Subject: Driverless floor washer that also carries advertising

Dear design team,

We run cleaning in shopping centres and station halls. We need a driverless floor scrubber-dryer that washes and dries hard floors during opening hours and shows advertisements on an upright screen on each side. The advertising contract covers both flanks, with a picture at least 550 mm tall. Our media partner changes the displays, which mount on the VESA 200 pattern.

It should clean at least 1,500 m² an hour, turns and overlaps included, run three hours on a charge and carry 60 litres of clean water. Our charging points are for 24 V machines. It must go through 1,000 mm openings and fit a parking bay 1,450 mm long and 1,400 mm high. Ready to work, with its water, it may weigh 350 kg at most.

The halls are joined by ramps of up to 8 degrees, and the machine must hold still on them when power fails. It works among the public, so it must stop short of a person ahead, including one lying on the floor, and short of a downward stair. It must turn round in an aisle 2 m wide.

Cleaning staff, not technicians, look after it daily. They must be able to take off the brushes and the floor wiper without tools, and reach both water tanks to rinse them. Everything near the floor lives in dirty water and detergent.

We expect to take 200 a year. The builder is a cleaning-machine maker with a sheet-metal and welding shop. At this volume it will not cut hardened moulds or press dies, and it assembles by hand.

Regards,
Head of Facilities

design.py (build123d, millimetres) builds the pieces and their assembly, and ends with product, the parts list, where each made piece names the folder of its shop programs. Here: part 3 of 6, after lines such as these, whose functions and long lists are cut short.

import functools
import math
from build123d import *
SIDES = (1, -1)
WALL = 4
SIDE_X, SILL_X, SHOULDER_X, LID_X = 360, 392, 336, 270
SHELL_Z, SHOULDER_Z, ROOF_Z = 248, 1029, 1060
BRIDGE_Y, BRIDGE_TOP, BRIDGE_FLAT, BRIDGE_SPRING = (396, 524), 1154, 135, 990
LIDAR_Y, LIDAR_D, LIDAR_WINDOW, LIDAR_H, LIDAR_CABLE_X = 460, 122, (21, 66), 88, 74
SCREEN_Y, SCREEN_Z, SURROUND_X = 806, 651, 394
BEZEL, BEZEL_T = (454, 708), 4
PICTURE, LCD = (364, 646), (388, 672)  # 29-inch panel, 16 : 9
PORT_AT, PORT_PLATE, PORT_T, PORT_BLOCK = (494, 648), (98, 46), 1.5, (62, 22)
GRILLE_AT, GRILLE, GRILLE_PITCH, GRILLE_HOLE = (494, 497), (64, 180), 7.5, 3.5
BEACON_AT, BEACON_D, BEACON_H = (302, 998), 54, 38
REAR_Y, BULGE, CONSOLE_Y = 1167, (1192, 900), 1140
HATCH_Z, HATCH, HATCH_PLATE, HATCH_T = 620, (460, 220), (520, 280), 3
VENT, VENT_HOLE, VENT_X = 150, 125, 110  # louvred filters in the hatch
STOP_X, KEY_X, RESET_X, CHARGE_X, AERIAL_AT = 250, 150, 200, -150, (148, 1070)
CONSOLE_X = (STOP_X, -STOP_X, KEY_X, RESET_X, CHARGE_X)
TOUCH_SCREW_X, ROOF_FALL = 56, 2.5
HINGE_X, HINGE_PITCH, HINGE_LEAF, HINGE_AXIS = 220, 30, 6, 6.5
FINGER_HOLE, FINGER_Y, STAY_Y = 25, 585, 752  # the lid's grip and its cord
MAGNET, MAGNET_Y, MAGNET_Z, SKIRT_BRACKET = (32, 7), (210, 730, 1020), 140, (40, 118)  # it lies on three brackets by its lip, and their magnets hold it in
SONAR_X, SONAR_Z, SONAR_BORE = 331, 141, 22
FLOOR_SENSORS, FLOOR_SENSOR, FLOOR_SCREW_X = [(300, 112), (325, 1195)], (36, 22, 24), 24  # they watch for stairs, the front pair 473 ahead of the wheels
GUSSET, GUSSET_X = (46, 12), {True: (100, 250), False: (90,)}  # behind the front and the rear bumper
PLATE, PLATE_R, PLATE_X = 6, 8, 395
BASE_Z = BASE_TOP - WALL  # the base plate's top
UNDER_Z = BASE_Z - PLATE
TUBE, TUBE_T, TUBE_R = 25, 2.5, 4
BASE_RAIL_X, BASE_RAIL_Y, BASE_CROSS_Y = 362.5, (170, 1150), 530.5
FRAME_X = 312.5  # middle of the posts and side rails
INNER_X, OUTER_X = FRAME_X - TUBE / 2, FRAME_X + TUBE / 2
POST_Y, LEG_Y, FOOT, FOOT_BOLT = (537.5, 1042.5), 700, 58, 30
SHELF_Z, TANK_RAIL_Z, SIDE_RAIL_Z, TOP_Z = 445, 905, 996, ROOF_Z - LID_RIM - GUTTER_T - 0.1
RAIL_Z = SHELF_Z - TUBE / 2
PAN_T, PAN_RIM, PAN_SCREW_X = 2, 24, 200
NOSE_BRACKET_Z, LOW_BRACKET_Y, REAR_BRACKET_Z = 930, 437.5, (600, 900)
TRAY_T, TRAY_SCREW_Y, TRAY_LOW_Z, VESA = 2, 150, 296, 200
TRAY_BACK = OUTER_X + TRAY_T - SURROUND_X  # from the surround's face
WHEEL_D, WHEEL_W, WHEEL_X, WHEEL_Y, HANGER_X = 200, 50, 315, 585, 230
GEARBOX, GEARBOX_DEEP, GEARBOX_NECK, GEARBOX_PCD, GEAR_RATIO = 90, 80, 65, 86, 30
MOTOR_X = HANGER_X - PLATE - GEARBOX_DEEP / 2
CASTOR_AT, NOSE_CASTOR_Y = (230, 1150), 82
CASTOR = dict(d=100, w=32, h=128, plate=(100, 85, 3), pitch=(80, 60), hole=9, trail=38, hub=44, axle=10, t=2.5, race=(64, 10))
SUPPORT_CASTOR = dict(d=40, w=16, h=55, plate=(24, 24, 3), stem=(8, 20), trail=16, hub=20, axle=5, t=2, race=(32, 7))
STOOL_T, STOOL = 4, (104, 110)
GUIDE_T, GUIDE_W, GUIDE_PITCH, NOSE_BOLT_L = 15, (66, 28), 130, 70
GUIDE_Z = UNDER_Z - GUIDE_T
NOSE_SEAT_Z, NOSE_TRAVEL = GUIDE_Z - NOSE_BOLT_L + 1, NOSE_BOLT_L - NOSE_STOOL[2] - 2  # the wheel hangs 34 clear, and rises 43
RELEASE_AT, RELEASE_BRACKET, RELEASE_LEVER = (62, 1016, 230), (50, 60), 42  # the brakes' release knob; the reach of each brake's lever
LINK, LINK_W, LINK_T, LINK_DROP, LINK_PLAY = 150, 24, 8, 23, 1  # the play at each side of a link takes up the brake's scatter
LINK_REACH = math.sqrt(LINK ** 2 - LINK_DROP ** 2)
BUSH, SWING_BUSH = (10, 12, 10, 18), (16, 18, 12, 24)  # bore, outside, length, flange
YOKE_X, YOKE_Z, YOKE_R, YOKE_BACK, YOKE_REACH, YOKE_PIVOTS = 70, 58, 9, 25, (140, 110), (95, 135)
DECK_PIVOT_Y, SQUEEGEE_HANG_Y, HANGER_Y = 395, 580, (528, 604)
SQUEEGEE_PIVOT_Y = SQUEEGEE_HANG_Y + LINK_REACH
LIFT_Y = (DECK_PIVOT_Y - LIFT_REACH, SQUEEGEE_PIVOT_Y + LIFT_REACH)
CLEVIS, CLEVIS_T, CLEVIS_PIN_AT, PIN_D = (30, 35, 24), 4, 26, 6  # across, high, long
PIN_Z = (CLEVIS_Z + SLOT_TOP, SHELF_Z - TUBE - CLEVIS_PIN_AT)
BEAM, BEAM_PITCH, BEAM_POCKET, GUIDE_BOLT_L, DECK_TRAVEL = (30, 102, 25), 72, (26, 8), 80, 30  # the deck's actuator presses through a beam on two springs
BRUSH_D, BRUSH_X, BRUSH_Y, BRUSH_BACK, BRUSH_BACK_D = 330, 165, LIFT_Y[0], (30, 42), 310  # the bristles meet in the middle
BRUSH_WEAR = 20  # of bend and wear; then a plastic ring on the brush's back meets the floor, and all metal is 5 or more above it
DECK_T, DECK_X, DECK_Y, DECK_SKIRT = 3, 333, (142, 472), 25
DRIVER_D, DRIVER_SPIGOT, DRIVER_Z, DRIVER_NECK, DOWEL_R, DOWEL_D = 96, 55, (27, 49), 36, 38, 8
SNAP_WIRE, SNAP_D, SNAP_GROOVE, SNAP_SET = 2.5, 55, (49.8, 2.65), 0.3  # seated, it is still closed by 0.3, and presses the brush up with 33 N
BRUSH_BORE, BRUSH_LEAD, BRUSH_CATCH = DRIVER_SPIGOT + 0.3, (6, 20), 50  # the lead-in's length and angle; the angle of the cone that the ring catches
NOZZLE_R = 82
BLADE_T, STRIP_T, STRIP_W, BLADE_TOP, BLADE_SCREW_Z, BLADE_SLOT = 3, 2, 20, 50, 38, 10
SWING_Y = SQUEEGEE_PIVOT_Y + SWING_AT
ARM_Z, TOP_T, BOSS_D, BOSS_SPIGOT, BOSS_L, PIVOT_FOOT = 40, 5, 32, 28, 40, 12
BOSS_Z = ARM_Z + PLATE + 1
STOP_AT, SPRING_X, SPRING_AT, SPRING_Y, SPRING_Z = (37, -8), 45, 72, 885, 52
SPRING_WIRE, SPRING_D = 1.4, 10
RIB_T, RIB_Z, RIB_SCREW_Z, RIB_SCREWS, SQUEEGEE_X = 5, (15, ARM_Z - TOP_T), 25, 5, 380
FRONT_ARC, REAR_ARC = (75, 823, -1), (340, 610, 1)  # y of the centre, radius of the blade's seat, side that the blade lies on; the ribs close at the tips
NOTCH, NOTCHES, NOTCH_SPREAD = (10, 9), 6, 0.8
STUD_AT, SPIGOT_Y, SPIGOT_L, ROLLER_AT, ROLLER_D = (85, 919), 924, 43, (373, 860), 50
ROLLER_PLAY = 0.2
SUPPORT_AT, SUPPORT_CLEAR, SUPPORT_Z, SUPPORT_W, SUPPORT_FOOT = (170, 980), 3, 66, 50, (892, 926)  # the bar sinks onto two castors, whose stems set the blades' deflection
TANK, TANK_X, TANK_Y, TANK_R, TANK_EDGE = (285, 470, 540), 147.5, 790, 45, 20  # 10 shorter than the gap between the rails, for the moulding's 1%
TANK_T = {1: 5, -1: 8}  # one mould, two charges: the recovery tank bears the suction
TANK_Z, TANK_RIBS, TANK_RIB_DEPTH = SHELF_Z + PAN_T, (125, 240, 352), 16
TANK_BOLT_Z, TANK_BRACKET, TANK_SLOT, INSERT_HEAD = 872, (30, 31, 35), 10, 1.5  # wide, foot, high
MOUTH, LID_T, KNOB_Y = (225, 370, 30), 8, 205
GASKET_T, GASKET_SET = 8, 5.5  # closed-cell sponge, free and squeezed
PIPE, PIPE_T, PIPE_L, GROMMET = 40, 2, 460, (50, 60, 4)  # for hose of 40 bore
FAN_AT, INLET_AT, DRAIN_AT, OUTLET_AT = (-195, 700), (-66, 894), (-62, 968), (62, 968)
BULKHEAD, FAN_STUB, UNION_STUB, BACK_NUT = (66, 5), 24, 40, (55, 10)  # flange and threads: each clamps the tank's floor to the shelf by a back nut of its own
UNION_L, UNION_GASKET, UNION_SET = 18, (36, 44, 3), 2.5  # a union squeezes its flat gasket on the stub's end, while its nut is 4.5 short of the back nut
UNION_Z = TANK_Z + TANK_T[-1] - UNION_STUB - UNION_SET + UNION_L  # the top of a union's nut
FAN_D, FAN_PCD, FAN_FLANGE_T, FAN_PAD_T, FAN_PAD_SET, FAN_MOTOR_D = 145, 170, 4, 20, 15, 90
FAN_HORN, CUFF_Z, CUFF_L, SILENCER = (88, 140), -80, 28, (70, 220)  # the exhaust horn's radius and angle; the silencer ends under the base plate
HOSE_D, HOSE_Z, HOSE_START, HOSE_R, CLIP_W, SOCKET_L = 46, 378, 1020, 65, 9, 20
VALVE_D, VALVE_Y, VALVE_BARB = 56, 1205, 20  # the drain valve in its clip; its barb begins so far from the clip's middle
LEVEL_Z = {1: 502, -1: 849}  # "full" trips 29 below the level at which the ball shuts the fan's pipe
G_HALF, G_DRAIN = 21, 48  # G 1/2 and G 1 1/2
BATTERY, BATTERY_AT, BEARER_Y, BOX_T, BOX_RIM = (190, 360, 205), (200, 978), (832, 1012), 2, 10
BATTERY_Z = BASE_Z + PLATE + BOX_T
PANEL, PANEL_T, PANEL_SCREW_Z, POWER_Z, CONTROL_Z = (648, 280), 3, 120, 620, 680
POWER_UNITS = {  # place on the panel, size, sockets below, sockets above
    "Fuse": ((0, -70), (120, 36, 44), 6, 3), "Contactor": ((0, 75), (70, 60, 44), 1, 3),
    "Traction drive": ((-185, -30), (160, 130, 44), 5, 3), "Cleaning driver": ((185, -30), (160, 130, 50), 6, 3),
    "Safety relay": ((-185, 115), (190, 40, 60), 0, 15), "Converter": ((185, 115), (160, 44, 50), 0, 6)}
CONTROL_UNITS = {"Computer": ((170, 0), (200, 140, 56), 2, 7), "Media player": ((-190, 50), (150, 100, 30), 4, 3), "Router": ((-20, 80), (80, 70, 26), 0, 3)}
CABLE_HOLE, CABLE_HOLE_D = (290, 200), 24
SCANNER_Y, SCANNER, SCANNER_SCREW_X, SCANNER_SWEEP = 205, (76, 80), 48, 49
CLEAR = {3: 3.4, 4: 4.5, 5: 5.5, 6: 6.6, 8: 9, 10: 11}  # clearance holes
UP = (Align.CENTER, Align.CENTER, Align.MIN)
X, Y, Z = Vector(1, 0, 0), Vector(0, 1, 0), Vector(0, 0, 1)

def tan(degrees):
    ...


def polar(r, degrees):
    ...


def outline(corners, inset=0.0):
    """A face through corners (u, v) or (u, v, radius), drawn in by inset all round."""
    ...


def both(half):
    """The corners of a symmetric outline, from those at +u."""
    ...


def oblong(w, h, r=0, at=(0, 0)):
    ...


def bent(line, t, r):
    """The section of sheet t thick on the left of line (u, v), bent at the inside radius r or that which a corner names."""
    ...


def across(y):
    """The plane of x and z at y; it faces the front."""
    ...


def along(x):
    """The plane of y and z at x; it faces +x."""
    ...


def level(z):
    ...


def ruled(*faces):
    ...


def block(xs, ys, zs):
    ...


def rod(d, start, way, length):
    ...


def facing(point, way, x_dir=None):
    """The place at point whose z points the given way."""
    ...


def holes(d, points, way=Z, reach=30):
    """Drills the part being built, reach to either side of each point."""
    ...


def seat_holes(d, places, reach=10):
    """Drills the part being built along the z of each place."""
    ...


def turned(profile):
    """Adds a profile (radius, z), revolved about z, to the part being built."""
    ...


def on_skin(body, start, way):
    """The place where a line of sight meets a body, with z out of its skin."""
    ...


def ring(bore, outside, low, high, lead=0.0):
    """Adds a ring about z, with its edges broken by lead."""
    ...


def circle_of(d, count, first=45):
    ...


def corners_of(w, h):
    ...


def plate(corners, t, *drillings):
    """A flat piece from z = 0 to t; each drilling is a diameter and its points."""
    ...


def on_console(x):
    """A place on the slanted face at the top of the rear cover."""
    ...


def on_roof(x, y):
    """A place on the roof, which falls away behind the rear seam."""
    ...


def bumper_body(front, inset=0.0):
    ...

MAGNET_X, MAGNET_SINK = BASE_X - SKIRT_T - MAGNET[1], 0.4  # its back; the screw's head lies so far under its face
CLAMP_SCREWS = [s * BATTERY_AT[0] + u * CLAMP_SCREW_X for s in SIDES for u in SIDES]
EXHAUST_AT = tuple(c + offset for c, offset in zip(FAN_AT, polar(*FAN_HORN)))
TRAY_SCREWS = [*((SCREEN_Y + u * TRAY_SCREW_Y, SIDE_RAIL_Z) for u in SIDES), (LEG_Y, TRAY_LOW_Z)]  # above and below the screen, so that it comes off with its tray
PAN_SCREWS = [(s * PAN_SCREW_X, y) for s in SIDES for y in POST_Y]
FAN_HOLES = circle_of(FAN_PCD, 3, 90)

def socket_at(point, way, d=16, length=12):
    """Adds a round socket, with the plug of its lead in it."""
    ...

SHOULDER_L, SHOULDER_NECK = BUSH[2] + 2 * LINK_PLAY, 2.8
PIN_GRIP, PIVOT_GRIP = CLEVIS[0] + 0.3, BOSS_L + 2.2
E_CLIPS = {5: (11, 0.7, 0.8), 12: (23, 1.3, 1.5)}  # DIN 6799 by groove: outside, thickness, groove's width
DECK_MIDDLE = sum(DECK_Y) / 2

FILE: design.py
def make_brush():
    (low, high), r, bore, (lead, slope) = BRUSH_BACK, BRUSH_BACK_D / 2, BRUSH_BORE / 2, BRUSH_LEAD
    seat = SNAP_D / 2 - SNAP_SET + SNAP_WIRE / 2 / polar(1, BRUSH_CATCH)[0] + SNAP_WIRE / 2 * tan(BRUSH_CATCH)  # the catching cone's mouth
    with BuildPart() as brush:
        turned([(bore, low + (seat - bore) / tan(BRUSH_CATCH)), (seat, low), (50, low), (52, BRUSH_WEAR, 2), (60, BRUSH_WEAR, 2), (62, low), (100, low), (96, 0), (BRUSH_D / 2 - 0.5, 0), (r - 3, low), (r, low), (r, high, 3),
                (bore + lead * tan(slope), high), (bore, high - lead)])
        holes(DOWEL_D + 0.4, [(*p, high) for p in circle_of(2 * DOWEL_R, 3, 60)])
        holes(24, [(*p, high) for p in circle_of(2 * NOZZLE_R, 12, 0)])  # the water falls through to the bristles
    return brush.part


def make_brush_clip():
    with BuildPart() as clip:
        with BuildSketch(Plane.XZ):
            with Locations((SNAP_D / 2, SNAP_WIRE / 2)):
                Circle(SNAP_WIRE / 2)
        revolve(axis=Axis.Z, revolution_arc=335)
    return clip.part


def make_nozzle():
    with BuildPart() as nozzle:
        turned([(1.8, -6), (3, -6), (3, 0), (4, 0), (4, 12), (4.5, 12), (3.8, 22), (1.8, 22)])
        hexagon(10, 0, 5)
        holes(3.6, [(0, 0, 0)])
    return nozzle.part


# ======== Squeegee ========
def make_swing_boss():
    bore, spigot, body, seat, c = SWING_BUSH[1] / 2, BOSS_SPIGOT / 2, BOSS_D / 2, YOKE_Z + PLATE - BOSS_Z, 0.5
    with BuildPart() as boss:
        turned([(bore + c, 0), (spigot - c, 0), (spigot, c), (spigot, seat), (body, seat), (body, BOSS_L - c), (body - c, BOSS_L), (bore + c, BOSS_L), (bore, BOSS_L - c), (bore, c)])
    return boss.part


def make_swing_pin():
    r, foot, groove, end = SWING_BUSH[0] / 2 - 0.02, PIVOT_FOOT / 2, PIVOT_GRIP + E_CLIPS[12][2], PIVOT_GRIP + 5
    with BuildPart() as pin:
        turned([(0, -PLATE), (foot - 1, -PLATE), (foot, 1 - PLATE), (foot, 0), (r, 0), (r, PIVOT_GRIP), (6, PIVOT_GRIP), (6, groove), (r, groove), (r, end - 0.8), (r - 0.8, end), (0, end)])
    return pin.part


def make_swing_arm():
    x, y = STUD_AT
    half = [(10, SWING_Y - 62, 5), (10, SWING_Y - 28, 10), (28, SWING_Y - 8, 20), (28, SWING_Y + 30, 30), (x + 23, y - 34, 20), (x + 23, y + 16, 6),
            (x + 4.5, y + 16, 2), (x + 4.5, y - 4.5, 4.4), (x - 4.5, y - 4.5, 4.4), (x - 4.5, y + 16, 2), (x - 30, y + 16, 6), (28, y - 22, 10)]  # open notches let the squeegee break away
    return plate(both(half), PLATE, (PIVOT_FOOT + 0.1, [(0, SWING_Y)]), (5, [(s * SPRING_X, SPRING_Y) for s in SIDES]))


SPRING_ENDS = (SQUEEGEE_PIVOT_Y + SPRING_AT, SPRING_Y)


def make_centring_spring():
    """Along z from the first post; each eye pulls on a post of 5 mm."""
    length, eye = SPRING_ENDS[1] - SPRING_ENDS[0], (SPRING_D - SPRING_WIRE) / 2
    slip = eye - SPRING_WIRE / 2 - 2.5
    with BuildPart() as spring:
        ring(SPRING_D - 2 * SPRING_WIRE, SPRING_D, slip + eye + 0.3, length - slip - eye - 0.3)
        for z, way in ((slip, 1), (length - slip, -1)):
            with BuildSketch(across(SPRING_WIRE / 2)):
                with Locations((0, z)):
                    Circle(SPRING_D / 2)
                    with Locations((0, way * eye / 2)):
                        Rectangle(SPRING_D - 0.4, eye + 2)
                    Circle(SPRING_D / 2 - SPRING_WIRE, mode=Mode.SUBTRACT)
            extrude(amount=SPRING_WIRE)
    return spring.part


def make_squeegee_top():
    (front_y, front_r, _), (rear_y, rear_r, _), cover = FRONT_ARC, REAR_ARC, BLADE_T + STRIP_T + 3
    with BuildPart() as top:
        with BuildSketch(level(RIB_Z[1])) as plan:
            with Locations((0, rear_y)):
                Circle(rear_r + cover)
            with Locations((0, front_y)):
                Circle(front_r - cover, mode=Mode.SUBTRACT)
            add(outline(oblong(2 * ROLLER_AT[0] + 30, 400, 0, (0, SPIGOT_Y))), mode=Mode.INTERSECT)
            add([outline(oblong(30, 56, 0, (s * ROLLER_AT[0], ROLLER_AT[1] - 13))) for s in SIDES])
            fillet([v for v in plan.vertices() if abs(v.X) > 300 and not 800 < v.Y < 835], 8)
        extrude(amount=TOP_T)
        for d, points in ((PIPE + 0.2, [(0, SPIGOT_Y)]), (8, [(s * STUD_AT[0], STUD_AT[1]) for s in SIDES]), (8.1, [(s * ROLLER_AT[0], ROLLER_AT[1]) for s in SIDES])):
            holes(d, [(x, y, ARM_Z) for x, y in points])
    return top.part


def arc_half(arc):
    return math.degrees(math.asin(SQUEEGEE_X / arc[1]))


def arc_seats(arc, out=0.0, count=RIB_SCREWS, z=RIB_SCREW_Z, spread=0.87):
    """Places along a blade's seat, with z toward the blade."""
    y, r, side = arc
    ways = [Vector(*polar(1, 90 + arc_half(arc) * spread * (2 * k / (count - 1) - 1))) for k in range(count)]
    return [facing(Vector(0, y, z) + way * (r + side * out), way * side, Z) for way in ways]


def curved_strip(arc, out, t, low, d, notches=0):
    """A rib, blade or band that begins out from the blade's seat."""
    y, r, side = arc
    middle = r + side * (out + t / 2)
    with BuildPart() as curved:
        revolve(along(0) * outline(oblong(t, RIB_Z[1] - low, 0, (y + middle, (RIB_Z[1] + low) / 2))), Axis((0, y, 0), Z), arc_half(arc))
        mirror(about=Plane.YZ)
        seat_holes(d, arc_seats(arc))
        if notches:
            add([seat * block((-1, NOTCH[1]), (-NOTCH[0] / 2, NOTCH[0] / 2), (-5, 8)) for seat in arc_seats(arc, 0, notches, 0, NOTCH_SPREAD)], mode=Mode.SUBTRACT)
    return curved.part


def make_front_rib():
    return curved_strip(FRONT_ARC, -RIB_T, RIB_T, RIB_Z[0], 5)


def make_rear_rib():
    return curved_strip(REAR_ARC, -RIB_T, RIB_T, RIB_Z[0], 5)


def make_front_blade():
    return curved_strip(FRONT_ARC, 0, BLADE_T, 0, CLEAR[5], NOTCHES)


def make_rear_blade():
    return curved_strip(REAR_ARC, 0, BLADE_T, 0, CLEAR[5])


def make_front_band():
    return curved_strip(FRONT_ARC, BLADE_T, STRIP_T, RIB_Z[0], CLEAR[5])


def make_rear_band():
    return curved_strip(REAR_ARC, BLADE_T, STRIP_T, RIB_Z[0], CLEAR[5])


def pipe(length):
    with BuildPart() as tube:
        ring(PIPE - 2 * PIPE_T, PIPE, 0, length)
    return tube.part


def make_spigot():
    return pipe(SPIGOT_L)


def make_roller():
    with BuildPart() as roller:
        ring(BUSH[0] + 0.1, ROLLER_D, 0, SHOULDER_L - 2 * ROLLER_PLAY, 0.8)
    return roller.part


def make_castor_bracket():
    toe, heel = SUPPORT_FOOT
    with BuildPart() as bracket:
        extrude(along(0) * bent([(toe, ARM_Z), (heel, ARM_Z), (heel, SUPPORT_Z), (SUPPORT_AT[1] + 16, SUPPORT_Z)], STOOL_T, STOOL_T + 1), amount=SUPPORT_W / 2, both=True)
        holes(CLEAR[8], [(0, SUPPORT_AT[1], SUPPORT_Z)], reach=5)
    return bracket.part


def star_knob(d, thread, stud=0):
    hub, high = 0.35 * d, 0.65 * d
    with BuildPart() as knob:
        with BuildSketch(level(high / 2)) as star:
            Circle(d / 2)
            with PolarLocations(0.56 * d, 7):
                Circle(0.15 * d, mode=Mode.SUBTRACT)
            fillet(star.vertices(), 0.06 * d)
        extrude(amount=high / 2)
        Cylinder(hub / 2, high / 2, align=UP)
        add(rod(thread, (0, 0, 0), -Z if stud else Z, stud or hub), mode=Mode.ADD if stud else Mode.SUBTRACT)
    return knob.part


def make_hand_nut():
    return star_knob(40, 8)


def make_lid_knob():
    return star_knob(32, 6, 25)

# ======== Tanks and plumbing ========
@functools.cache
def tank_body(inset=0.0):
    """Three grooves round it stiffen the walls against the suction."""
    w, l, h = TANK[0] / 2 - TANK_R, TANK[1] / 2 - TANK_R, TANK[2]
    side = [(TANK_R, 0, TANK_EDGE), *(corner for z in TANK_RIBS for corner in ((TANK_R, z - 24, 12), (TANK_R - TANK_RIB_DEPTH, z - 9, 12), (TANK_R - TANK_RIB_DEPTH, z + 9, 12), (TANK_R, z + 24, 12))), (TANK_R, h, TANK_EDGE)]
    half = Plane.XZ * (outline(both(side), inset) & outline(oblong(2 * TANK_R, 2 * h, 0, (TANK_R, h / 2)))).face()
    with BuildPart() as body:
        add(block((-w, w), (-l, l), (inset, h - inset)))
        for k, (x, y) in enumerate(((w, l), (-w, l), (-w, -l), (w, -l))):
            section = Pos(x, y, 0) * Rot(0, 0, 90 * k) * half
            revolve(section, Axis((x, y, 0), Z), 90)
            extrude(section, amount=2 * (w if k % 2 else l), dir=polar(1, 90 * k - 90))
    return body.part


def tank_ports(side):
    """Diameter, x and y of the holes in the floor of the clean (1) or the recovery tank (-1), about its middle."""
    ports = [(G_HALF + 0.5, OUTLET_AT)] if side > 0 else [(G_DRAIN + 0.5, at) for at in (FAN_AT, INLET_AT, DRAIN_AT)]
    return [(d, x - side * TANK_X, y - TANK_Y) for d, (x, y) in ports]


def tank_nuts(side):
    """Rivet nuts: two for the brackets, two for the lid."""
    return [*(facing((side * (PAN_SCREW_X - TANK_X), s * TANK[1] / 2, TANK_BOLT_Z - TANK_Z), s * Y) for s in SIDES), *(Pos(0, s * KNOB_Y, TANK[2]) for s in SIDES)]


def level_seat(side):
    return facing((0, -TANK[1] / 2, LEVEL_Z[side] - TANK_Z), -Y, X)


def tank_drillings(side):
    return [*((9, seat) for seat in tank_nuts(side)), (22.5, level_seat(side)), *([(3, Pos(80, -KNOB_Y, TANK[2]))] if side > 0 else [])]  # the clean tank breathes


def tank(side):
    with BuildPart() as vessel:
        add(tank_body())
        add(tank_body(TANK_T[side]), mode=Mode.SUBTRACT)
        extrude(level(TANK[2]) * outline(oblong(*MOUTH)), amount=-TANK_T[side] - 1, mode=Mode.SUBTRACT)
        for d, x, y in tank_ports(side):
            holes(d, [(x, y, 0)], reach=TANK_T[side] + 1)
        for d, seat in tank_drillings(side):
            seat_holes(d, [seat])
    return vessel.part


def make_clean_tank():
    return tank(1)


def make_recovery_tank():
    return tank(-1)


def make_tank_lid():
    return plate(oblong(MOUTH[0] + 26, 2 * KNOB_Y + 26, 30), LID_T, (8, [(0, s * KNOB_Y) for s in SIDES]))


def make_lid_gasket():
    with BuildPart() as gasket:
        with BuildSketch():
            add(outline(oblong(*MOUTH), -10))
            add(outline(oblong(*MOUTH)), mode=Mode.SUBTRACT)
        extrude(amount=GASKET_T)
    return gasket.part


def make_fan_pad():
    """Between the fan's studs, it seals the fan to the shelf round the bulkhead's nut, and damps its hum."""
    with BuildPart() as pad:
        ring(BULKHEAD[0] + 4, FAN_PCD - 7, 0, FAN_PAD_T)
    return pad.part


def make_standpipe():
    return pipe(PIPE_L)


def bulkhead(socket, length):
    """Its flange lies in the tank on z = 0; G 1 1/2 below."""
    flange, high = BULKHEAD
    bore = PIPE / 2 - PIPE_T
    top = [(flange / 2, high), (25, high), (25, high + 30), (PIPE / 2 + 0.05, high + 30), (PIPE / 2 + 0.05, high), (bore, high)] if socket else [(flange / 2, 1.5), (bore + 4, 3), (bore, 0)]
    with BuildPart() as fitting:
        turned([(bore, -length), (G_DRAIN / 2, -length), (G_DRAIN / 2, 0), (flange / 2, 0), *top])
    return fitting.part


def make_bulkhead():
    return bulkhead(True, FAN_STUB)


def make_inlet_bulkhead():
    return bulkhead(True, UNION_STUB)


def make_drain_outlet():
    return bulkhead(False, UNION_STUB)


def make_union_gasket():
    with BuildPart() as gasket:
        ring(*UNION_GASKET[:2], 0, UNION_GASKET[2])
    return gasket.part


def union_nut():
    """Adds a nut under z = 0 that takes a bulkhead's thread."""
    hexagon(BACK_NUT[0], 0, -UNION_L - 3)
    add([rod(G_DRAIN, (0, 0, 0), -Z, UNION_L), rod(PIPE - 6, (0, 0, 0), -Z, UNION_L + 3)], mode=Mode.SUBTRACT)


def make_inlet_tail():
    with BuildPart() as tail:
        union_nut()
        ring(PIPE - 6, PIPE, -UNION_L - 3 - CUFF_L, -UNION_L - 3)
    return tail.part


def make_drain_tail():
    """An elbow that points rearward."""
    drop, reach, r = UNION_Z - HOSE_Z, HOSE_START + CUFF_L - DRAIN_AT[1], 28
    with BuildPart() as tail:
        with BuildLine(Plane.YZ):
            FilletPolyline((0, -UNION_L - 3), (0, -drop), (reach, -drop), radius=r)
        with BuildSketch(level(-UNION_L - 3)):
            Circle(PIPE / 2)
            Circle(PIPE / 2 - 3, mode=Mode.SUBTRACT)
        sweep()
        union_nut()
    return tail.part


def make_grommet():
    (body, flange, t), bore = GROMMET, 0.97 * PIPE
    with BuildPart() as grommet:
        turned([(bore / 2, -t), (flange / 2, -t, 1), (flange / 2, 0), (body / 2, 0), (body / 2, 8), (body / 2 - 2, 11), (bore / 2, 11)])
    return grommet.part


def make_fan():
    """It hangs below z = 0; the air comes in at the top and leaves by a horn that points down."""
    horn, (reach, angle) = polar(*FAN_HORN), FAN_HORN
    duct = lambda start, width, low, high: Rot(0, 0, angle) * block((start, reach), (-width / 2, width / 2), (low, high))
    with BuildPart() as fan:
        turned([(PIPE / 2, 0), (FAN_PCD / 2 + 10, 0), (FAN_PCD / 2 + 10, -FAN_FLANGE_T), (FAN_D / 2, -FAN_FLANGE_T), (FAN_D / 2, -75, 8), (FAN_MOTOR_D / 2, -75), (FAN_MOTOR_D / 2, -170, 8), (0, -170),
                (0, -160.1), (5.05, -160.1), (5.05, -145), (25, -145), (25, -90), (5.05, -90), (5.05, -65), (FAN_D / 2 - 4, -65), (FAN_D / 2 - 4, -25), (PIPE / 2, -25)])
        add([duct(FAN_D / 2 - 4, PIPE - 2, -66, -24), rod(PIPE, (*horn, -24), -Z, CUFF_L - CUFF_Z - 24)])
        add([duct(FAN_D / 2 - 10, PIPE - 8, -63, -27), rod(PIPE - 4, (*horn, -27), -Z, CUFF_L - CUFF_Z)], mode=Mode.SUBTRACT)
        holes(CLEAR[6], [(*p, 0) for p in FAN_HOLES], reach=FAN_FLANGE_T + 1)
        socket_at((0, 0, -170), -Z, 14)
    return fan.part


def make_fan_rotor():
    """Armature, shaft and a shrouded impeller."""
    r = FAN_D / 2 - 8
    with BuildPart() as rotor:
        turned([(0, -160), (5, -160), (5, -144.9), (24.5, -144.9), (24.5, -90.1), (5, -90.1), (5, -46), (r, -46), (r, -45), (8, -45), (0, -36)])
        ring(PIPE, 2 * r, -33, -32)
        with BuildSketch(level(-45)):
            with PolarLocations(0.64 * r, 9):
                Rectangle(0.66 * r, 1, rotation=35)
        extrude(amount=12)
    return rotor.part


def make_silencer():
    """A foam-lined tube that hangs by its cuff from the fan's horn."""
    (d, length), cuff, bore = SILENCER, PIPE / 2 - 0.3, PIPE / 2 - 2
    with BuildPart() as silencer:
        turned([(cuff, 0), (HOSE_D / 2, 0), (HOSE_D / 2, -CUFF_L), (d / 2, -CUFF_L - 12, 5), (d / 2, -length, 5), (bore, -length), (bore, -CUFF_L - 1), (cuff, -CUFF_L - 1)])
    return silencer.part


def pipe_head(reach, cage_d, cage_h, windows, width, top):
    """A socket whose grommet pushes over a standpipe, a duct toward +x, and a slotted cage that hangs from the duct's end."""
    with BuildPart() as head:
        with BuildSketch():
            with Locations((reach / 2, 0)):
                SlotCenterToCenter(reach, PIPE + 8)
        extrude(amount=40)
        add([rod(GROMMET[0] + 6, (0, 0, 0), -Z, SOCKET_L), rod(cage_d, (reach, 0, 3), -Z, cage_h)])
        with BuildSketch(level(3)):
            with Locations((reach / 2, 0)):
                SlotCenterToCenter(reach, PIPE + 2)
        extrude(amount=34, mode=Mode.SUBTRACT)
        add([rod(PIPE + 0.6, (0, 0, 0), -Z, SOCKET_L), rod(GROMMET[0] - 0.5, -Z * SOCKET_L, Z, 12),
             rod(PIPE - 4, (0, 0, 0), Z, 3), rod(PIPE - 4, (reach, 0, 0), Z, 3), rod(cage_d - 5, (reach, 0, 0), -Z, cage_h - 6)], mode=Mode.SUBTRACT)
        add([Pos(reach, 0, 0) * Rot(0, 0, 360 * (k + 0.5) / windows) * block((0, cage_d / 2 + 1), (-width / 2, width / 2), (25 - cage_h, -top)) for k in range(windows)], mode=Mode.SUBTRACT)
    return head.part


FLOAT = (68, 70, 120)


def make_float_cage():
    """Its windows reach up to the seat, so that the air passes over the ball and does not lift it."""
    return pipe_head(*FLOAT, 4, 34, 2)


def make_float_ball():
    with BuildPart() as ball:
        Sphere(30)
    return ball.part


def make_basket():
    return pipe_head(72, 84, 150, 12, 5, 25)


def make_level_switch():
    with BuildPart() as switch:
        turned([(0, 10), (14, 10), (14, 0), (PANEL_THREAD / 2, 0), (PANEL_THREAD / 2, -14), (5, -14), (5, -30), (9, -30), (9, -75, 3), (0, -75)])
    return switch.part


def make_tank_outlet():
    """Flange inside the tank at z = 0, G 1/2 below."""
    with BuildPart() as outlet:
        turned([(7, 3), (18, 3), (18, 0), (G_HALF / 2, 0), (G_HALF / 2, -35), (7, -35)])
    return outlet.part


def back_nut(thread, flats, high):
    with BuildPart() as nut:
        hexagon(flats, 0, high)
        holes(thread, [(0, 0, 0)])
    return nut.part


def make_outlet_nut():
    return back_nut(G_HALF, 30, 6)


FITTING_L, FITTING_IN = 50, 12  # tap, filter and valve are screwed one under the other


def fitting(d, tail=True):
    """Adds a body with G 1/2 inside at the top, z = 0, and outside at the bottom."""
    end = [(G_HALF / 2, -FITTING_L), (G_HALF / 2, -FITTING_L - FITTING_IN)] if tail else []
    turned([(G_HALF / 2, 0), (14, 0), (14, -12), (d / 2, -14), (d / 2, -FITTING_L + 2), (14, -FITTING_L), *end, *([(7, -FITTING_L - FITTING_IN)] if tail else [(0, -FITTING_L), (0, 8 - FITTING_L), (7, 8 - FITTING_L)]),
            (7, -FITTING_IN - 2), (G_HALF / 2, -FITTING_IN - 2)])


def make_tap():
    with BuildPart() as tap:
        fitting(32)
        add([rod(10, (0, 14, -28), Y, 10), block((-22, 22), (24, 30), (-34, -22))])
    return tap.part


def make_filter():
    """Its bowl points to the door, and unscrews with the mesh."""
    with BuildPart() as strainer:
        fitting(52)
        add([rod(32, (0, 14, -31), Y, 66), rod(36, (0, 28, -31), Y, 12), rod(12, (0, 80, -31), Y, 14), block((-9, 9), (94, 100), (-33, -29))])
    return strainer.part


BARB_X, BARB_END, BARB_Z = 7, -38, -38


def make_water_valve():
    with BuildPart() as valve:
        fitting(36, False)
        add([block((-52, -16), (-16, 16), (-46, -14)), *(rod(9, (s * BARB_X, -10, BARB_Z), -Y, -BARB_END - 10) for s in SIDES)])
        add([rod(5, (s * BARB_X, 0, BARB_Z), -Y, -BARB_END) for s in SIDES], mode=Mode.SUBTRACT)
    return valve.part


def make_drain_valve():
    """Along z from the middle of its clip; the hose is at -z."""
    r, bore = VALVE_D / 2, PIPE / 2 - 3
    with BuildPart() as valve:
        turned([(bore, -VALVE_BARB - CUFF_L - 2), (PIPE / 2, -VALVE_BARB - CUFF_L - 2), (PIPE / 2, -VALVE_BARB), (r, -VALVE_BARB, 3), (r, 50, 3), (PIPE / 2, 50), (PIPE / 2, 75), (bore, 75)])
        add([rod(14, (r - 2, 0, 30), X, 10), block((r + 8, r + 20), (-26, 26), (25, 35))])  # its handle
    return valve.part


def make_valve_clip():
    """A pipe clip about z, whose foot stands toward -y."""
    foot = VALVE_Y - REAR_Y + WALL
    with BuildPart() as clip:
        with BuildSketch():
            Circle(VALVE_D / 2 + 3)
            Rectangle(22, foot, align=(Align.CENTER, Align.MAX))
            Circle(VALVE_D / 2, mode=Mode.SUBTRACT)
            Rectangle(VALVE_D - 1.6, VALVE_D, align=(Align.CENTER, Align.MIN), mode=Mode.SUBTRACT)
        extrude(amount=9, both=True)
        add([rod(CLEAR[5], (0, 0, 0), -Y, foot), rod(11, (0, 0, 0), -Y, foot - 4)], mode=Mode.SUBTRACT)
    return clip.part


def make_drain_hose():
    end = -BATTERY_AT[0] + VALVE_BARB + 2
    with BuildPart() as hose:
        with BuildLine(level(HOSE_Z)):
            FilletPolyline((DRAIN_AT[0], HOSE_START), (DRAIN_AT[0], VALVE_Y), (end, VALVE_Y), radius=HOSE_R)
        with BuildSketch(Plane((DRAIN_AT[0], HOSE_START, HOSE_Z), z_dir=Y)):
            Circle(HOSE_D / 2)
            Circle(PIPE / 2 - 0.3, mode=Mode.SUBTRACT)
        sweep()
    return hose.part


def make_hose_clip():
    with BuildPart() as clip:
        add([block((HOSE_D / 2, HOSE_D / 2 + 9), (-9, 9), (0, CLIP_W)), rod(7, (HOSE_D / 2 + 4.5, 9, CLIP_W / 2), Y, 6)])
        ring(HOSE_D - 0.6, HOSE_D + 1, 0, CLIP_W)
    return clip.part


def make_bulkhead_nut():
    return back_nut(G_DRAIN, *BACK_NUT)


# ======== Electrics and fittings, all bought ========
POLE_AT = (50, BATTERY[1] / 2 - 50)


def make_battery():
    with BuildPart() as pack:
        extrude(outline(oblong(*BATTERY[:2], 8)), amount=BATTERY[2])
        chamfer(pack.edges().filter_by(Axis.Z, reverse=True), 3)
        for s in SIDES:
            socket_at((s * POLE_AT[0], POLE_AT[1], BATTERY[2]), Z, 24)
    return pack.part


def unit_socket(size, count, k, way):
    """The root of a unit's k-th socket of count, below (way -1) or above (1)."""
    return Vector(size[0] * ((k + 0.5) / count - 0.5), way * size[1] / 2, size[2] / 2)


def unit(name, fins=0):
    """A boxed unit with two ears, which stands on z = 0."""
    _, size, below, above = {**POWER_UNITS, **CONTROL_UNITS}[name]
    with BuildPart() as box:
        extrude(outline(oblong(*size[:2], 3)), amount=size[2])
        extrude(outline(oblong(size[0] + 24, 24, 3)), amount=2)
        holes(CLEAR[4], [(s * (size[0] / 2 + 6), 0, 0) for s in SIDES])
        for count, way in ((below, -1), (above, 1)):
            for k in range(count):
                socket_at(unit_socket(size, count, k, way), way * Y, min(16, size[0] / count - 2), 9)
        if fins:
            with Locations((0, 0, size[2])):
                with GridLocations((size[0] - 10) / fins, 0, fins, 1):
                    Box(6, size[1], 14, mode=Mode.SUBTRACT)
    return box.part


def make_fuse():
    return unit("Fuse")


def make_contactor():
    return unit("Contactor")


def make_traction_drive():
    return unit("Traction drive", 12)


def make_cleaning_driver():
    return unit("Cleaning driver", 12)


def make_safety_relay():
    return unit("Safety relay")


def make_converter():
    return unit("Converter", 8)


def make_computer():
    return unit("Computer", 16)


def make_media_player():
    return unit("Media player")


def make_router():
    return unit("Router")


LCD_BOX = (280, 420)


def make_lcd():
    with BuildPart() as lcd:
        extrude(outline(oblong(*LCD, 4)), amount=-36)
        extrude(outline(oblong(*LCD_BOX, 10)), amount=TRAY_BACK)
        extrude(outline(oblong(*PICTURE), -1.2), amount=-3, mode=Mode.SUBTRACT)
        add([rod(6, (*p, TRAY_BACK), Z, 12) for p in corners_of(VESA, VESA)], mode=Mode.SUBTRACT)
        socket_at((0, LCD_BOX[1] / 2, -51), Y, 18)
    return lcd.part


def make_picture():
    with BuildPart() as glass:
        extrude(level(-3) * outline(oblong(*PICTURE)), amount=3 + BEZEL_T - 1)
    return glass.part


def make_port_block():
    with BuildPart() as ports:
        extrude(outline(oblong(*PORT_BLOCK, 4)), amount=-24)
        add([rod(12, (19, 0, 0), -Z, 10), *(block((u - 6, u + 6), (-5, 5), (-10, 0)) for u in (-3, -21))], mode=Mode.SUBTRACT)
    return ports.part


def make_speaker():
    """Its rim lies on z = 0, and it looks toward +z."""
    with BuildPart() as speaker:
        slot = lambda z, less: level(z) * outline(oblong(GRILLE[0] + 4 - less, GRILLE[1] + 6 - 2.4 * less, (GRILLE[0] + 3.8 - less) / 2))
        extrude(slot(0, 0), amount=-3)
        add([ruled(slot(-3, 4), slot(-16, 36)), rod(40, -Z * 16, -Z, 11)])
        add(ruled(slot(0, 6), slot(-12, 40)), mode=Mode.SUBTRACT)
    return speaker.part


def lidar_seam(z, way):
    """The groove and the narrow ring that lie between z and the window."""
    r = LIDAR_D / 2
    return [(r - 1, z), (r - 1, z + way), (r, z + way), (r, z + 3 * way)]


def make_lidar_base():
    with BuildPart() as base:
        turned([(0, 0), (LIDAR_D / 2, 0, 1.5), (LIDAR_D / 2, LIDAR_WINDOW[0] - 3), *lidar_seam(LIDAR_WINDOW[0] - 3, 1), (10.05, LIDAR_WINDOW[0]), (10.05, 12), (0, 12)])
        add([rod(4, (0, s * 44, 0), -Z, 3) for s in SIDES])
        extrude(outline(oblong(40, 28, 6, (LIDAR_CABLE_X - 6, 0))), amount=17)  # the hood of its socket covers the hole in the bridge
        add(rod(16, (LIDAR_CABLE_X, 0, 0), Z, 12), mode=Mode.SUBTRACT)
        add(rod(6.35, (0, 0, 0), Z, 9), mode=Mode.SUBTRACT)  # 1/4-20
    return base.part


def make_lidar_window():
    with BuildPart() as window:
        ring(LIDAR_D - 8, LIDAR_D - 1, *LIDAR_WINDOW)
    return window.part


def make_lidar_cap():
    with BuildPart() as cap:
        turned([(0, LIDAR_WINDOW[1]), *lidar_seam(LIDAR_WINDOW[1] + 3, -1)[::-1], (LIDAR_D / 2, LIDAR_WINDOW[1] + 3), (LIDAR_D / 2, LIDAR_H, 2.5), (0, LIDAR_H)])
    return cap.part


def make_lidar_rotor():
    low, high = LIDAR_WINDOW[0] + 1, LIDAR_WINDOW[1] - 0.3
    with BuildPart() as rotor:
        turned([(0, 12.1), (10, 12.1), (10, low), (50, low), (50, high), (0, high)])
        add([rod(26, (s * 20, -60, (low + high) / 2), Y, 24) for s in SIDES], mode=Mode.SUBTRACT)  # the lenses
    return rotor.part


def make_lidar_screw():
    with BuildPart() as screw:
        turned([(0, -11.1), (3.175, -11.1), (3.175, 0), (6.25, 0), (6.25, 1.6), (4.75, 1.6), (4.75, 8), (0, 8)])
        hexagon(4.76, 8, -3.5, Mode.SUBTRACT)
    return screw.part


def make_scanner():
    """It sweeps SCANNER_SWEEP above its foot, through the gap under the shell."""
    d, h = SCANNER
    with BuildPart() as scanner:
        turned([(0, 0), (d / 2, 0), (d / 2, 36), (27, 38), (32, h - 14), (34, h - 14), (34, h, 4), (0, h)])
        extrude(outline(oblong(2 * SCANNER_SCREW_X + 12, 20, 4)), amount=4)
        holes(CLEAR[4], [(s * SCANNER_SCREW_X, 0, 0) for s in SIDES])
        for s in SIDES:
            socket_at((s * 12, 0, h), Z, 12, 8)
    return scanner.part


def make_floor_sensor():
    """It hangs below z = 0, and looks down; its two sockets point along y."""
    w, l, h = FLOOR_SENSOR
    with BuildPart() as sensor:
        extrude(outline(oblong(w, l, 3)), amount=-h)
        extrude(outline(oblong(2 * FLOOR_SCREW_X + 12, 14, 3)), amount=-3)
        holes(CLEAR[4], [(s * FLOOR_SCREW_X, 0, 0) for s in SIDES])
        for s in SIDES:
            socket_at((s * w / 4, l / 2, -h / 2), Y, 12, 9)
            add(rod(10, (s * w / 4, 0, -h), Z, 1), mode=Mode.SUBTRACT)  # the lenses
    return sensor.part


def make_vent():
    """Its louvres fall outward, toward -y; a filter mat lies behind them."""
    body = VENT_HOLE - 0.4
    with BuildPart() as vent:
        extrude(outline(oblong(VENT, VENT, 6)), amount=8, taper=10)
        extrude(outline(oblong(body, body, 2)), amount=-HATCH_T - 8)
        extrude(across(0) * outline(both([(body / 2 + 0.7, -HATCH_T - 0.1), (body / 2, -HATCH_T - 6)])), amount=10, both=True)  # two catches
        extrude(level(-2) * outline(oblong(body - 6, body - 6)), amount=-HATCH_T - 8, mode=Mode.SUBTRACT)
        for v in range(-46, 56, 14):
            extrude(along(0) * outline([(v + 4, -2), (v - 4, -2), (v - 14, 8), (v - 6, 8)]), amount=body / 2 - 5, both=True, mode=Mode.SUBTRACT)
    return vent.part


def make_camera():
    with BuildPart() as camera:
        turned([(0, 5.5), (4, 5), (7.95, 5), (7.95, -WALL - 1), (0, -WALL - 1)])
        extrude(level(-WALL - 1) * outline(oblong(26, 26, 3)), amount=-18)
    return camera.part


def make_sonar():
    with BuildPart() as sonar:
        turned([(0, 2.2), (7.4, 2.2), (7.4, 1.6), (8.2, 1.6), (8.2, 2.2), (11.5, 2.2), (13, 1), (13, 0), (SONAR_BORE / 2, 0), (SONAR_BORE / 2, -WALL - 0.2), (SONAR_BORE / 2 + 0.5, -WALL - 0.2), (SONAR_BORE / 2 - 0.5, -12), (8, -12), (8, -18), (0, -18)])
    return sonar.part


def make_beacon_base():
    with BuildPart() as base:
        turned([(3, -14), (6, -14), (6, 0), (BEACON_D / 2, 0), (BEACON_D / 2, 6), (0, 6), (0, 2), (3, 2)])
    return base.part


def make_beacon_dome():
    r = BEACON_D / 2 - 1
    with BuildPart() as dome:
        turned([(0, 6), (r, 6), (r - 1, BEACON_H, 22), (0, BEACON_H)])
    return dome.part


def make_aerial():
    with BuildPart() as aerial:
        turned([(0, -11), (3, -11), (3, 0), (7, 0), (7, 5), (5, 7), (4.5, 24, 3), (0, 24)])
    return aerial.part


PANEL_THREAD = 22  # the standard hole of 22.5 takes it


def panel_device(top):
    """Adds a body for a 22 mm hole; top is its profile above the panel."""
    turned([(0, -13), (PANEL_THREAD / 2, -13), (PANEL_THREAD / 2, 0), *top])


def make_stop_button():
    with BuildPart() as button:
        panel_device([(14.75, 0), (14.75, 11, 1.2), (9, 11), (9, 20), (20, 20, 1.5), (20, 39, 9), (0, 39)])
    return button.part


def make_key_switch():
    with BuildPart() as switch:
        panel_device([(14.75, 0), (14.75, 11, 1.2), (9, 11), (9, 16), (0, 16)])
        add(block((-1, 1), (-5, 5), (6, 16)), mode=Mode.SUBTRACT)
    return switch.part


def make_reset_button():
    with BuildPart() as button:
        panel_device([(14.75, 0), (14.75, 11, 1.2), (11.5, 11), (11.5, 10), (0, 10)])
    return button.part


def make_charge_socket():
    with BuildPart() as socket:
        panel_device([(15, 0), (15, 4), (12, 4), (12, 16, 2), (0, 16)])
    return socket.part


def make_ring_nut():
    with BuildPart() as nut:
        ring(PANEL_THREAD, 29, 0, 6)
        holes(3, [(*p, 0) for p in circle_of(29, 12)])
    return nut.part


def make_contact_block():
    with BuildPart() as contacts:
        extrude(level(-10.5) * outline(oblong(30, 30, 2)), amount=-8.5)
        add(block((-10, 10), (-19, 19), (-47, -19)))
        add(rod(PANEL_THREAD, -Z * 13, Z, 3), mode=Mode.SUBTRACT)
    return contacts.part


def make_touch_panel():
    with BuildPart() as panel:
        extrude(outline(oblong(140, 76, 8)), amount=14, taper=8)
        extrude(level(14) * outline(oblong(110, 60, 1)), amount=-0.8, mode=Mode.SUBTRACT)
        add([rod(4, (s * TOUCH_SCREW_X, 0, 0), Z, 8) for s in SIDES], mode=Mode.SUBTRACT)
    return panel.part


def make_cable_grommet():
    r = CABLE_HOLE_D / 2
    with BuildPart() as grommet:
        turned([(r - 3, 3, 1.4), (r + 3, 3, 1.4), (r + 3, 0), (r, 0), (r, -PLATE), (r + 0.8, -PLATE), (r - 1, -PLATE - 3), (r - 3, -PLATE - 3)])
    return grommet.part


def make_cord_eye():
    with BuildPart() as eye:
        extrude(outline(oblong(40, 17, 3)), amount=2)
        extrude(along(0) * outline([(-6, 0), (6, 0), (6, 14, 5.9), (-6, 14, 5.9)]), amount=2, both=True)
        holes(6, [(0, 0, 8)], X)
    return eye.part


LID_OPEN = 90


def hinge_leaf(row, low, high):
    """A leaf toward y = row, whose barrel reaches from x = low to high."""
    with BuildPart() as leaf:
        extrude(outline(oblong(50, 18, 2, (0, row * 16))), amount=HINGE_LEAF)
        add([block((low, high), sorted((0, row * 8)), (0, HINGE_LEAF)), rod(2 * HINGE_AXIS, (low, 0, HINGE_AXIS), X, high - low)])
        for u in SIDES:
            with Locations((u * HINGE_PITCH / 2, row * HINGE_PITCH / 2, HINGE_LEAF)):
                CounterSinkHole(2.65, 5.6, counter_sink_angle=90)
        if row > 0:
            add([rod(6, (low, 0, HINGE_AXIS), X, 49.5), block((low, high), (HINGE_LEAF - HINGE_AXIS, 6), (HINGE_AXIS, 19))])  # pin and stop
        else:
            holes(6.06, [(0, 0, HINGE_AXIS)], X)
    return leaf.part


def make_fixed_leaf():
    return hinge_leaf(1, -25, 6)


def make_moving_leaf():
    return hinge_leaf(-1, 6.2, 25)


# ======== Standard fasteners ========
HEADS = {"ISO7380": {3: (5.7, 1.65, 2), 4: (7.6, 2.2, 2.5), 5: (9.5, 2.75, 3), 6: (10.5, 3.3, 4), 8: (14, 4.4, 5)},  # across, high, key
         "ISO4762": {5: (8.5, 5, 4), 6: (10, 6, 5), 8: (13, 8, 6)}, "ISO10642": {5: (11.2, 3.1, 3)}}
NUTS = {"ISO7040": {5: (8, 4.7, 6.2), 6: (10, 5.2, 7), 8: (13, 6.8, 9.2), 10: (16, 8.4, 11.4)}, "ISO4035": {5: (8, 2.5, 2.5), 6: (10, 3, 3), 8: (13, 4, 4), 12: (18, 6, 6)}}  # flats, hexagon, high
WIDE_WASHER = (6.4, 18, 1.6)
TANK_INSERT = "closed rivet nut M6, watertight, flat head with a seal ring, sheet 5-8"  # those of the brackets lie under the water; the ring is sunk in the head's underside
RIVET_NUTS = {TANK_INSERT: (6, 9, 13, INSERT_HEAD, 24), "rivet nut M6, reduced head, sheet 3-5.5": (6, 9, 9, 0, 15),
              "rivet nut M5, reduced head, sheet 3-5.5": (5, 7, 7, 0, 13), "rivet nut M5, reduced head, sheet 0.5-3": (5, 7, 7, 0, 12)}  # thread, body, head, its height, length


def hexagon(flats, z, high, mode=Mode.ADD):
    extrude(level(z) * outline(circle_of(flats / polar(1, 30)[0], 6, 0)), amount=high, mode=mode)


@functools.cache
def standard(name):
    """A standard part by its name; it seats on z = 0."""
    kind, size = name.split()[:2]
    d, length = RIVET_NUTS[name][:2] if name in RIVET_NUTS else [int(n) for n in [*size.strip("M").split("x"), 0]][:2]
    with BuildPart() as part:
        if kind in HEADS:
            across_head, high, key = HEADS[kind][d]
            r = across_head / 2
            head = {"ISO7380": [(d / 2, 0), (r, 0), (r, 0.15 * high), (0.8 * r, 0.65 * high), (0.42 * across_head / 2 + 0.3, high), (0, high)],
                    "ISO4762": [(d / 2, 0), (r, 0), (r, 0.9 * high), (r - 0.1 * high, high), (0, high)], "ISO10642": [(d / 2, -high), (r, 0), (0, 0)]}[kind]
            turned([(0, -length), (d / 2 - 0.5, -length), (d / 2, 0.5 - length), *head])
            hexagon(key, head[-1][1], -0.6 * high, Mode.SUBTRACT)
        elif kind in NUTS:
            flats, high, whole = NUTS[kind][d]
            hexagon(flats, 0, high)
            Cylinder(0.46 * flats, whole, align=UP)
            holes(d, [(0, 0, 0)])
        elif name in RIVET_NUTS:
            _, body, head, high, length = RIVET_NUTS[name]
            add([rod(body, (0, 0, 0), -Z, length), rod(head, Z * high, -Z, high or 1)])
            add(rod(d, Z * high, -Z, length + high - 1.5 * name.startswith("closed")), mode=Mode.SUBTRACT)
        elif kind == "CLINCH":
            turned([(d / 2, -0.9), (2.7, -0.9), (2.7, 0), (3.95, 0), (3.95, 2), (d / 2, 2)])
        elif kind == "DIN9021":
            ring(*WIDE_WASHER[:2], 0, WIDE_WASHER[2])
        elif kind == "STANDOFF":
            ring(d, 4.2, 0, length)
        elif kind == "DIN6799":
            ring(d, E_CLIPS[d][0], 0, E_CLIPS[d][1])
            extrude(outline([(0.42 * d, 0), (0.42 * d, -0.3 * d), (0.75 * d, -1.2 * d), (-0.75 * d, -1.2 * d), (-0.42 * d, -0.3 * d), (-0.42 * d, 0)]), amount=2, mode=Mode.SUBTRACT)
        else:  # stud or dowel
            Cylinder(d / 2, length, align=UP)
            chamfer(part.edges().filter_by(GeomType.CIRCLE).sort_by(Axis.Z)[0 if kind != "STUD" else -1], 0.5)
    return part.part


# ======== Places; of a pair, the left one comes first ========
def at_each(places, *offsets):
    return [place * offset for place in places for offset in offsets]


def spots(points, z=0.0, way=Z):
    return [facing((*p, z), way) for p in points]


def pair(x, y, z, way=Z):
    return spots([(s * x, y) for s in SIDES], z, way)


def flanks(x, points, out=1):
    """Places at (y, z) on both sides, which look outward."""
    return [facing((s * x, *p), s * out * X, Z) for s in SIDES for p in points]


WHEELS = flanks(HANGER_X, [(WHEEL_Y, WHEEL_D / 2)])
MOTORS = [facing((s * MOTOR_X, WHEEL_Y, WHEEL_D / 2 + GEARBOX_NECK), Z, -s * Y) for s in SIDES]
CASTORS = [Pos(s * CASTOR_AT[0], CASTOR_AT[1], CASTOR["h"]) * Rot(0, 0, -90) for s in SIDES]
NOSE_WHEEL = Pos(0, NOSE_CASTOR_Y, NOSE_SEAT_Z) * Rot(0, 0, -90)
SUPPORTS = [Pos(s * SUPPORT_AT[0], SUPPORT_AT[1], SUPPORT_CLEAR + SUPPORT_CASTOR["h"]) * Rot(0, 0, -90) for s in SIDES]
NOSE_BOLTS = pair(GUIDE_PITCH / 2, NOSE_CASTOR_Y, GUIDE_Z, -Z)
MAGNETS = flanks(MAGNET_X, [(y, MAGNET_Z) for y in MAGNET_Y])
RELEASE = facing(RELEASE_AT, Y, X)
BRUSHES = pair(BRUSH_X, BRUSH_Y, 0)
YOKES = [Pos(0, DECK_PIVOT_Y, YOKE_Z) * Rot(0, 0, 180), Pos(0, SQUEEGEE_PIVOT_Y, YOKE_Z)]
LINKS = [(s, Vector(0, y + reach, z + LINK_DROP), Vector(0, y, z))  # side, pivot on the hanger, pivot on the yoke
         for y, reach in ((DECK_PIVOT_Y, LINK_REACH), (SQUEEGEE_PIVOT_Y, -LINK_REACH)) for s in SIDES for z in YOKE_PIVOTS]
LINK_X = YOKE_X + LINK_PLAY + 1
PITCHED = [k for k, (_, _, pivot) in enumerate(LINKS) if pivot.Y > WHEEL_Y and pivot.Z > YOKE_PIVOTS[0]]  # the squeegee's upper links
PLAIN = [k for k in range(len(LINKS)) if k not in PITCHED]
GUIDE_BOLTS = spots([(0, BRUSH_Y + s * BEAM_PITCH / 2) for s in SIDES], YOKE_Z + PLATE)
ACTUATORS = [facing((0, y, PIN_Z[1]), -Z, -Y) for y in LIFT_Y]
CLEVIS_PINS = [[facing((CLEVIS[0] / 2, y, z), X, Z) for y in LIFT_Y] for z in PIN_Z]
BLADES = [facing((s * DECK_X, DECK_MIDDLE, 0), s * X, s * Y) for s in SIDES]
GUARD_SEAT = facing((0, DECK_Y[0], 0), -Y, X)
ROLLERS = pair(*ROLLER_AT, ARM_Z)
TANKS = pair(TANK_X, TANK_Y, TANK_Z)
LEVELS = [place * level_seat(s) for place, s in zip(TANKS, SIDES)]
TANK_SEATS = [place * seat for place, s in zip(TANKS, SIDES) for seat in tank_nuts(s)]
TANK_BRACKETS = [Pos(s * PAN_SCREW_X, y, TANK_RAIL_Z - TUBE / 2) * Rot(0, 180, 180 * (y > TANK_Y)) for y in POST_Y for s in SIDES]
BULKHEADS = [Pos(*at, TANK_Z + TANK_T[-1]) for at in (FAN_AT, INLET_AT, DRAIN_AT)]
UNIONS = [Pos(*at, UNION_Z) for at in (INLET_AT, DRAIN_AT)]
PIPES = [place * Pos(0, 0, BULKHEAD[1]) for place in BULKHEADS[:2]]
FAN = Pos(*FAN_AT, SHELF_Z - FAN_PAD_SET)
CUFF = facing((*EXHAUST_AT, FAN.position.Z + CUFF_Z), Z, polar(1, FAN_HORN[1]))
VALVE_CLIP = facing((-BATTERY_AT[0], VALVE_Y, HOSE_Z), -X, Z)

HOSE_CLIPS = [CUFF * Pos(0, 0, -2 * CLIP_W), facing((DRAIN_AT[0], HOSE_START + CUFF_L - 4, HOSE_Z), -Y, -X), VALVE_CLIP * facing((0, 0, -VALVE_BARB - CLIP_W), -Z, -X)]
FLOAT_SEAT = PIPES[0] * Pos(0, 0, PIPE_L) * Rot(0, 0, 90)
TAP_Z = TANK_Z + TANK_T[1] - 35 + FITTING_IN
BATTERIES = pair(*BATTERY_AT, BATTERY_Z)
CLAMP_SEATS = [facing((x, POST_Y[1] + TUBE / 2, RAIL_Z), Y) for x in CLAMP_SCREWS]
FLOOR_SEATS = [Pos(s * x, y, UNDER_Z) * Rot(0, 0, 180 * (y > WHEEL_Y)) for x, y in FLOOR_SENSORS for s in SIDES]
SCREENS = [facing((s * SURROUND_X, SCREEN_Y, SCREEN_Z), s * X, s * Y) for s in SIDES]
PORTS = [facing((s * SIDE_X, *PORT_AT), s * X, Y) for s in SIDES]
POWER = facing((0, POST_Y[1] + TUBE / 2 + PANEL_T, POWER_Z), Y, -X)
CONTROL = facing((0, POST_Y[0] - TUBE / 2 - PANEL_T, CONTROL_Z), -Y, X)
UNITS = {name: panel * Pos(*unit[0], 0) for panel, units in ((POWER, POWER_UNITS), (CONTROL, CONTROL_UNITS)) for name, unit in units.items()}
LIDAR = Pos(0, LIDAR_Y, BRIDGE_TOP)
AERIALS = [on_roof(s * AERIAL_AT[0], AERIAL_AT[1]) for s in SIDES]
DEVICES = [on_console(x) for x in CONSOLE_X]
HATCH_SEAT = facing((0, REAR_Y, HATCH_Z), Y, X)
BRACKETS = [(POST_Y[0], NOSE_BRACKET_Z, 1), *((POST_Y[1], z, -1) for z in REAR_BRACKET_Z)]
CROSS_RAILS = [(BASE_CROSS_Y, BASE_Z + TUBE / 2), *((y, RAIL_Z) for y in (*LIFT_Y, *POST_Y)), *((y, z) for z in (TANK_RAIL_Z, TOP_Z - TUBE / 2) for y in POST_Y)]
EYES = [facing((0, POST_Y[0] + TUBE / 2, TOP_Z - TUBE / 2), Y, X), facing((0, STAY_Y, ROOF_Z - WALL), -Z, X)]
UNDER = Pos(0, 0, -WALL) * Rot(180, 0, 0)  # the inside of a cover


def bracket_seats(y, z, way):
    return [facing((s * OUTER_X, y, z), s * way * Z, s * X) for s in SIDES]


def gusset_seats():
    """Each stands 1.5 behind its bumper's wall."""
    return [facing((s * x - way * PLATE / 2, wall.position.Y + way * 1.5, 0), X * way, Y * way) for front, way in ((True, 1), (False, -1)) for x in GUSSET_X[front] for s in SIDES
            for wall in [on_skin(bumper_body(front, WALL), (x + PLATE / 2, 0 if front else 1400, UNDER_Z), Y * way)]]


def post_seats(y, heights, panel_z, way):
    """Rivet nuts in a pair of posts: for the covers' brackets, and for a panel."""
    return [seat for s in SIDES for seat in (*(facing((s * OUTER_X, y, z), s * X) for z in heights),
                                             *(facing((s * FRAME_X, y + way * TUBE / 2, panel_z + v * PANEL_SCREW_Z), way * Y) for v in SIDES))]


FRAME_SEATS = {  # rivet nuts, by the tubes that hold them
    ("Cross rail-4", "Cross rail-5"): spots(sorted(PAN_SCREWS, key=lambda p: p[1]), SHELF_Z), ("Side rail-1", "Side rail-2"): flanks(OUTER_X, TRAY_SCREWS[:2]),
    ("Leg-2", "Leg-4"): flanks(OUTER_X, TRAY_SCREWS[2:]), ("Shelf rail-1", "Shelf rail-2"): flanks(OUTER_X, [(LOW_BRACKET_Y, RAIL_Z)]),
    ("Cross rail-6", "Cross rail-7"): TANK_BRACKETS, ("Cross rail-5",): CLAMP_SEATS,
    ("Front post-1", "Front post-2"): post_seats(POST_Y[0], [NOSE_BRACKET_Z], CONTROL_Z, -1), ("Rear post-1", "Rear post-2"): post_seats(POST_Y[1], REAR_BRACKET_Z, POWER_Z, 1)}


def castor_axle(c):
    return facing((-c["trail"], 0, c["d"] / 2 - c["h"]), Y)
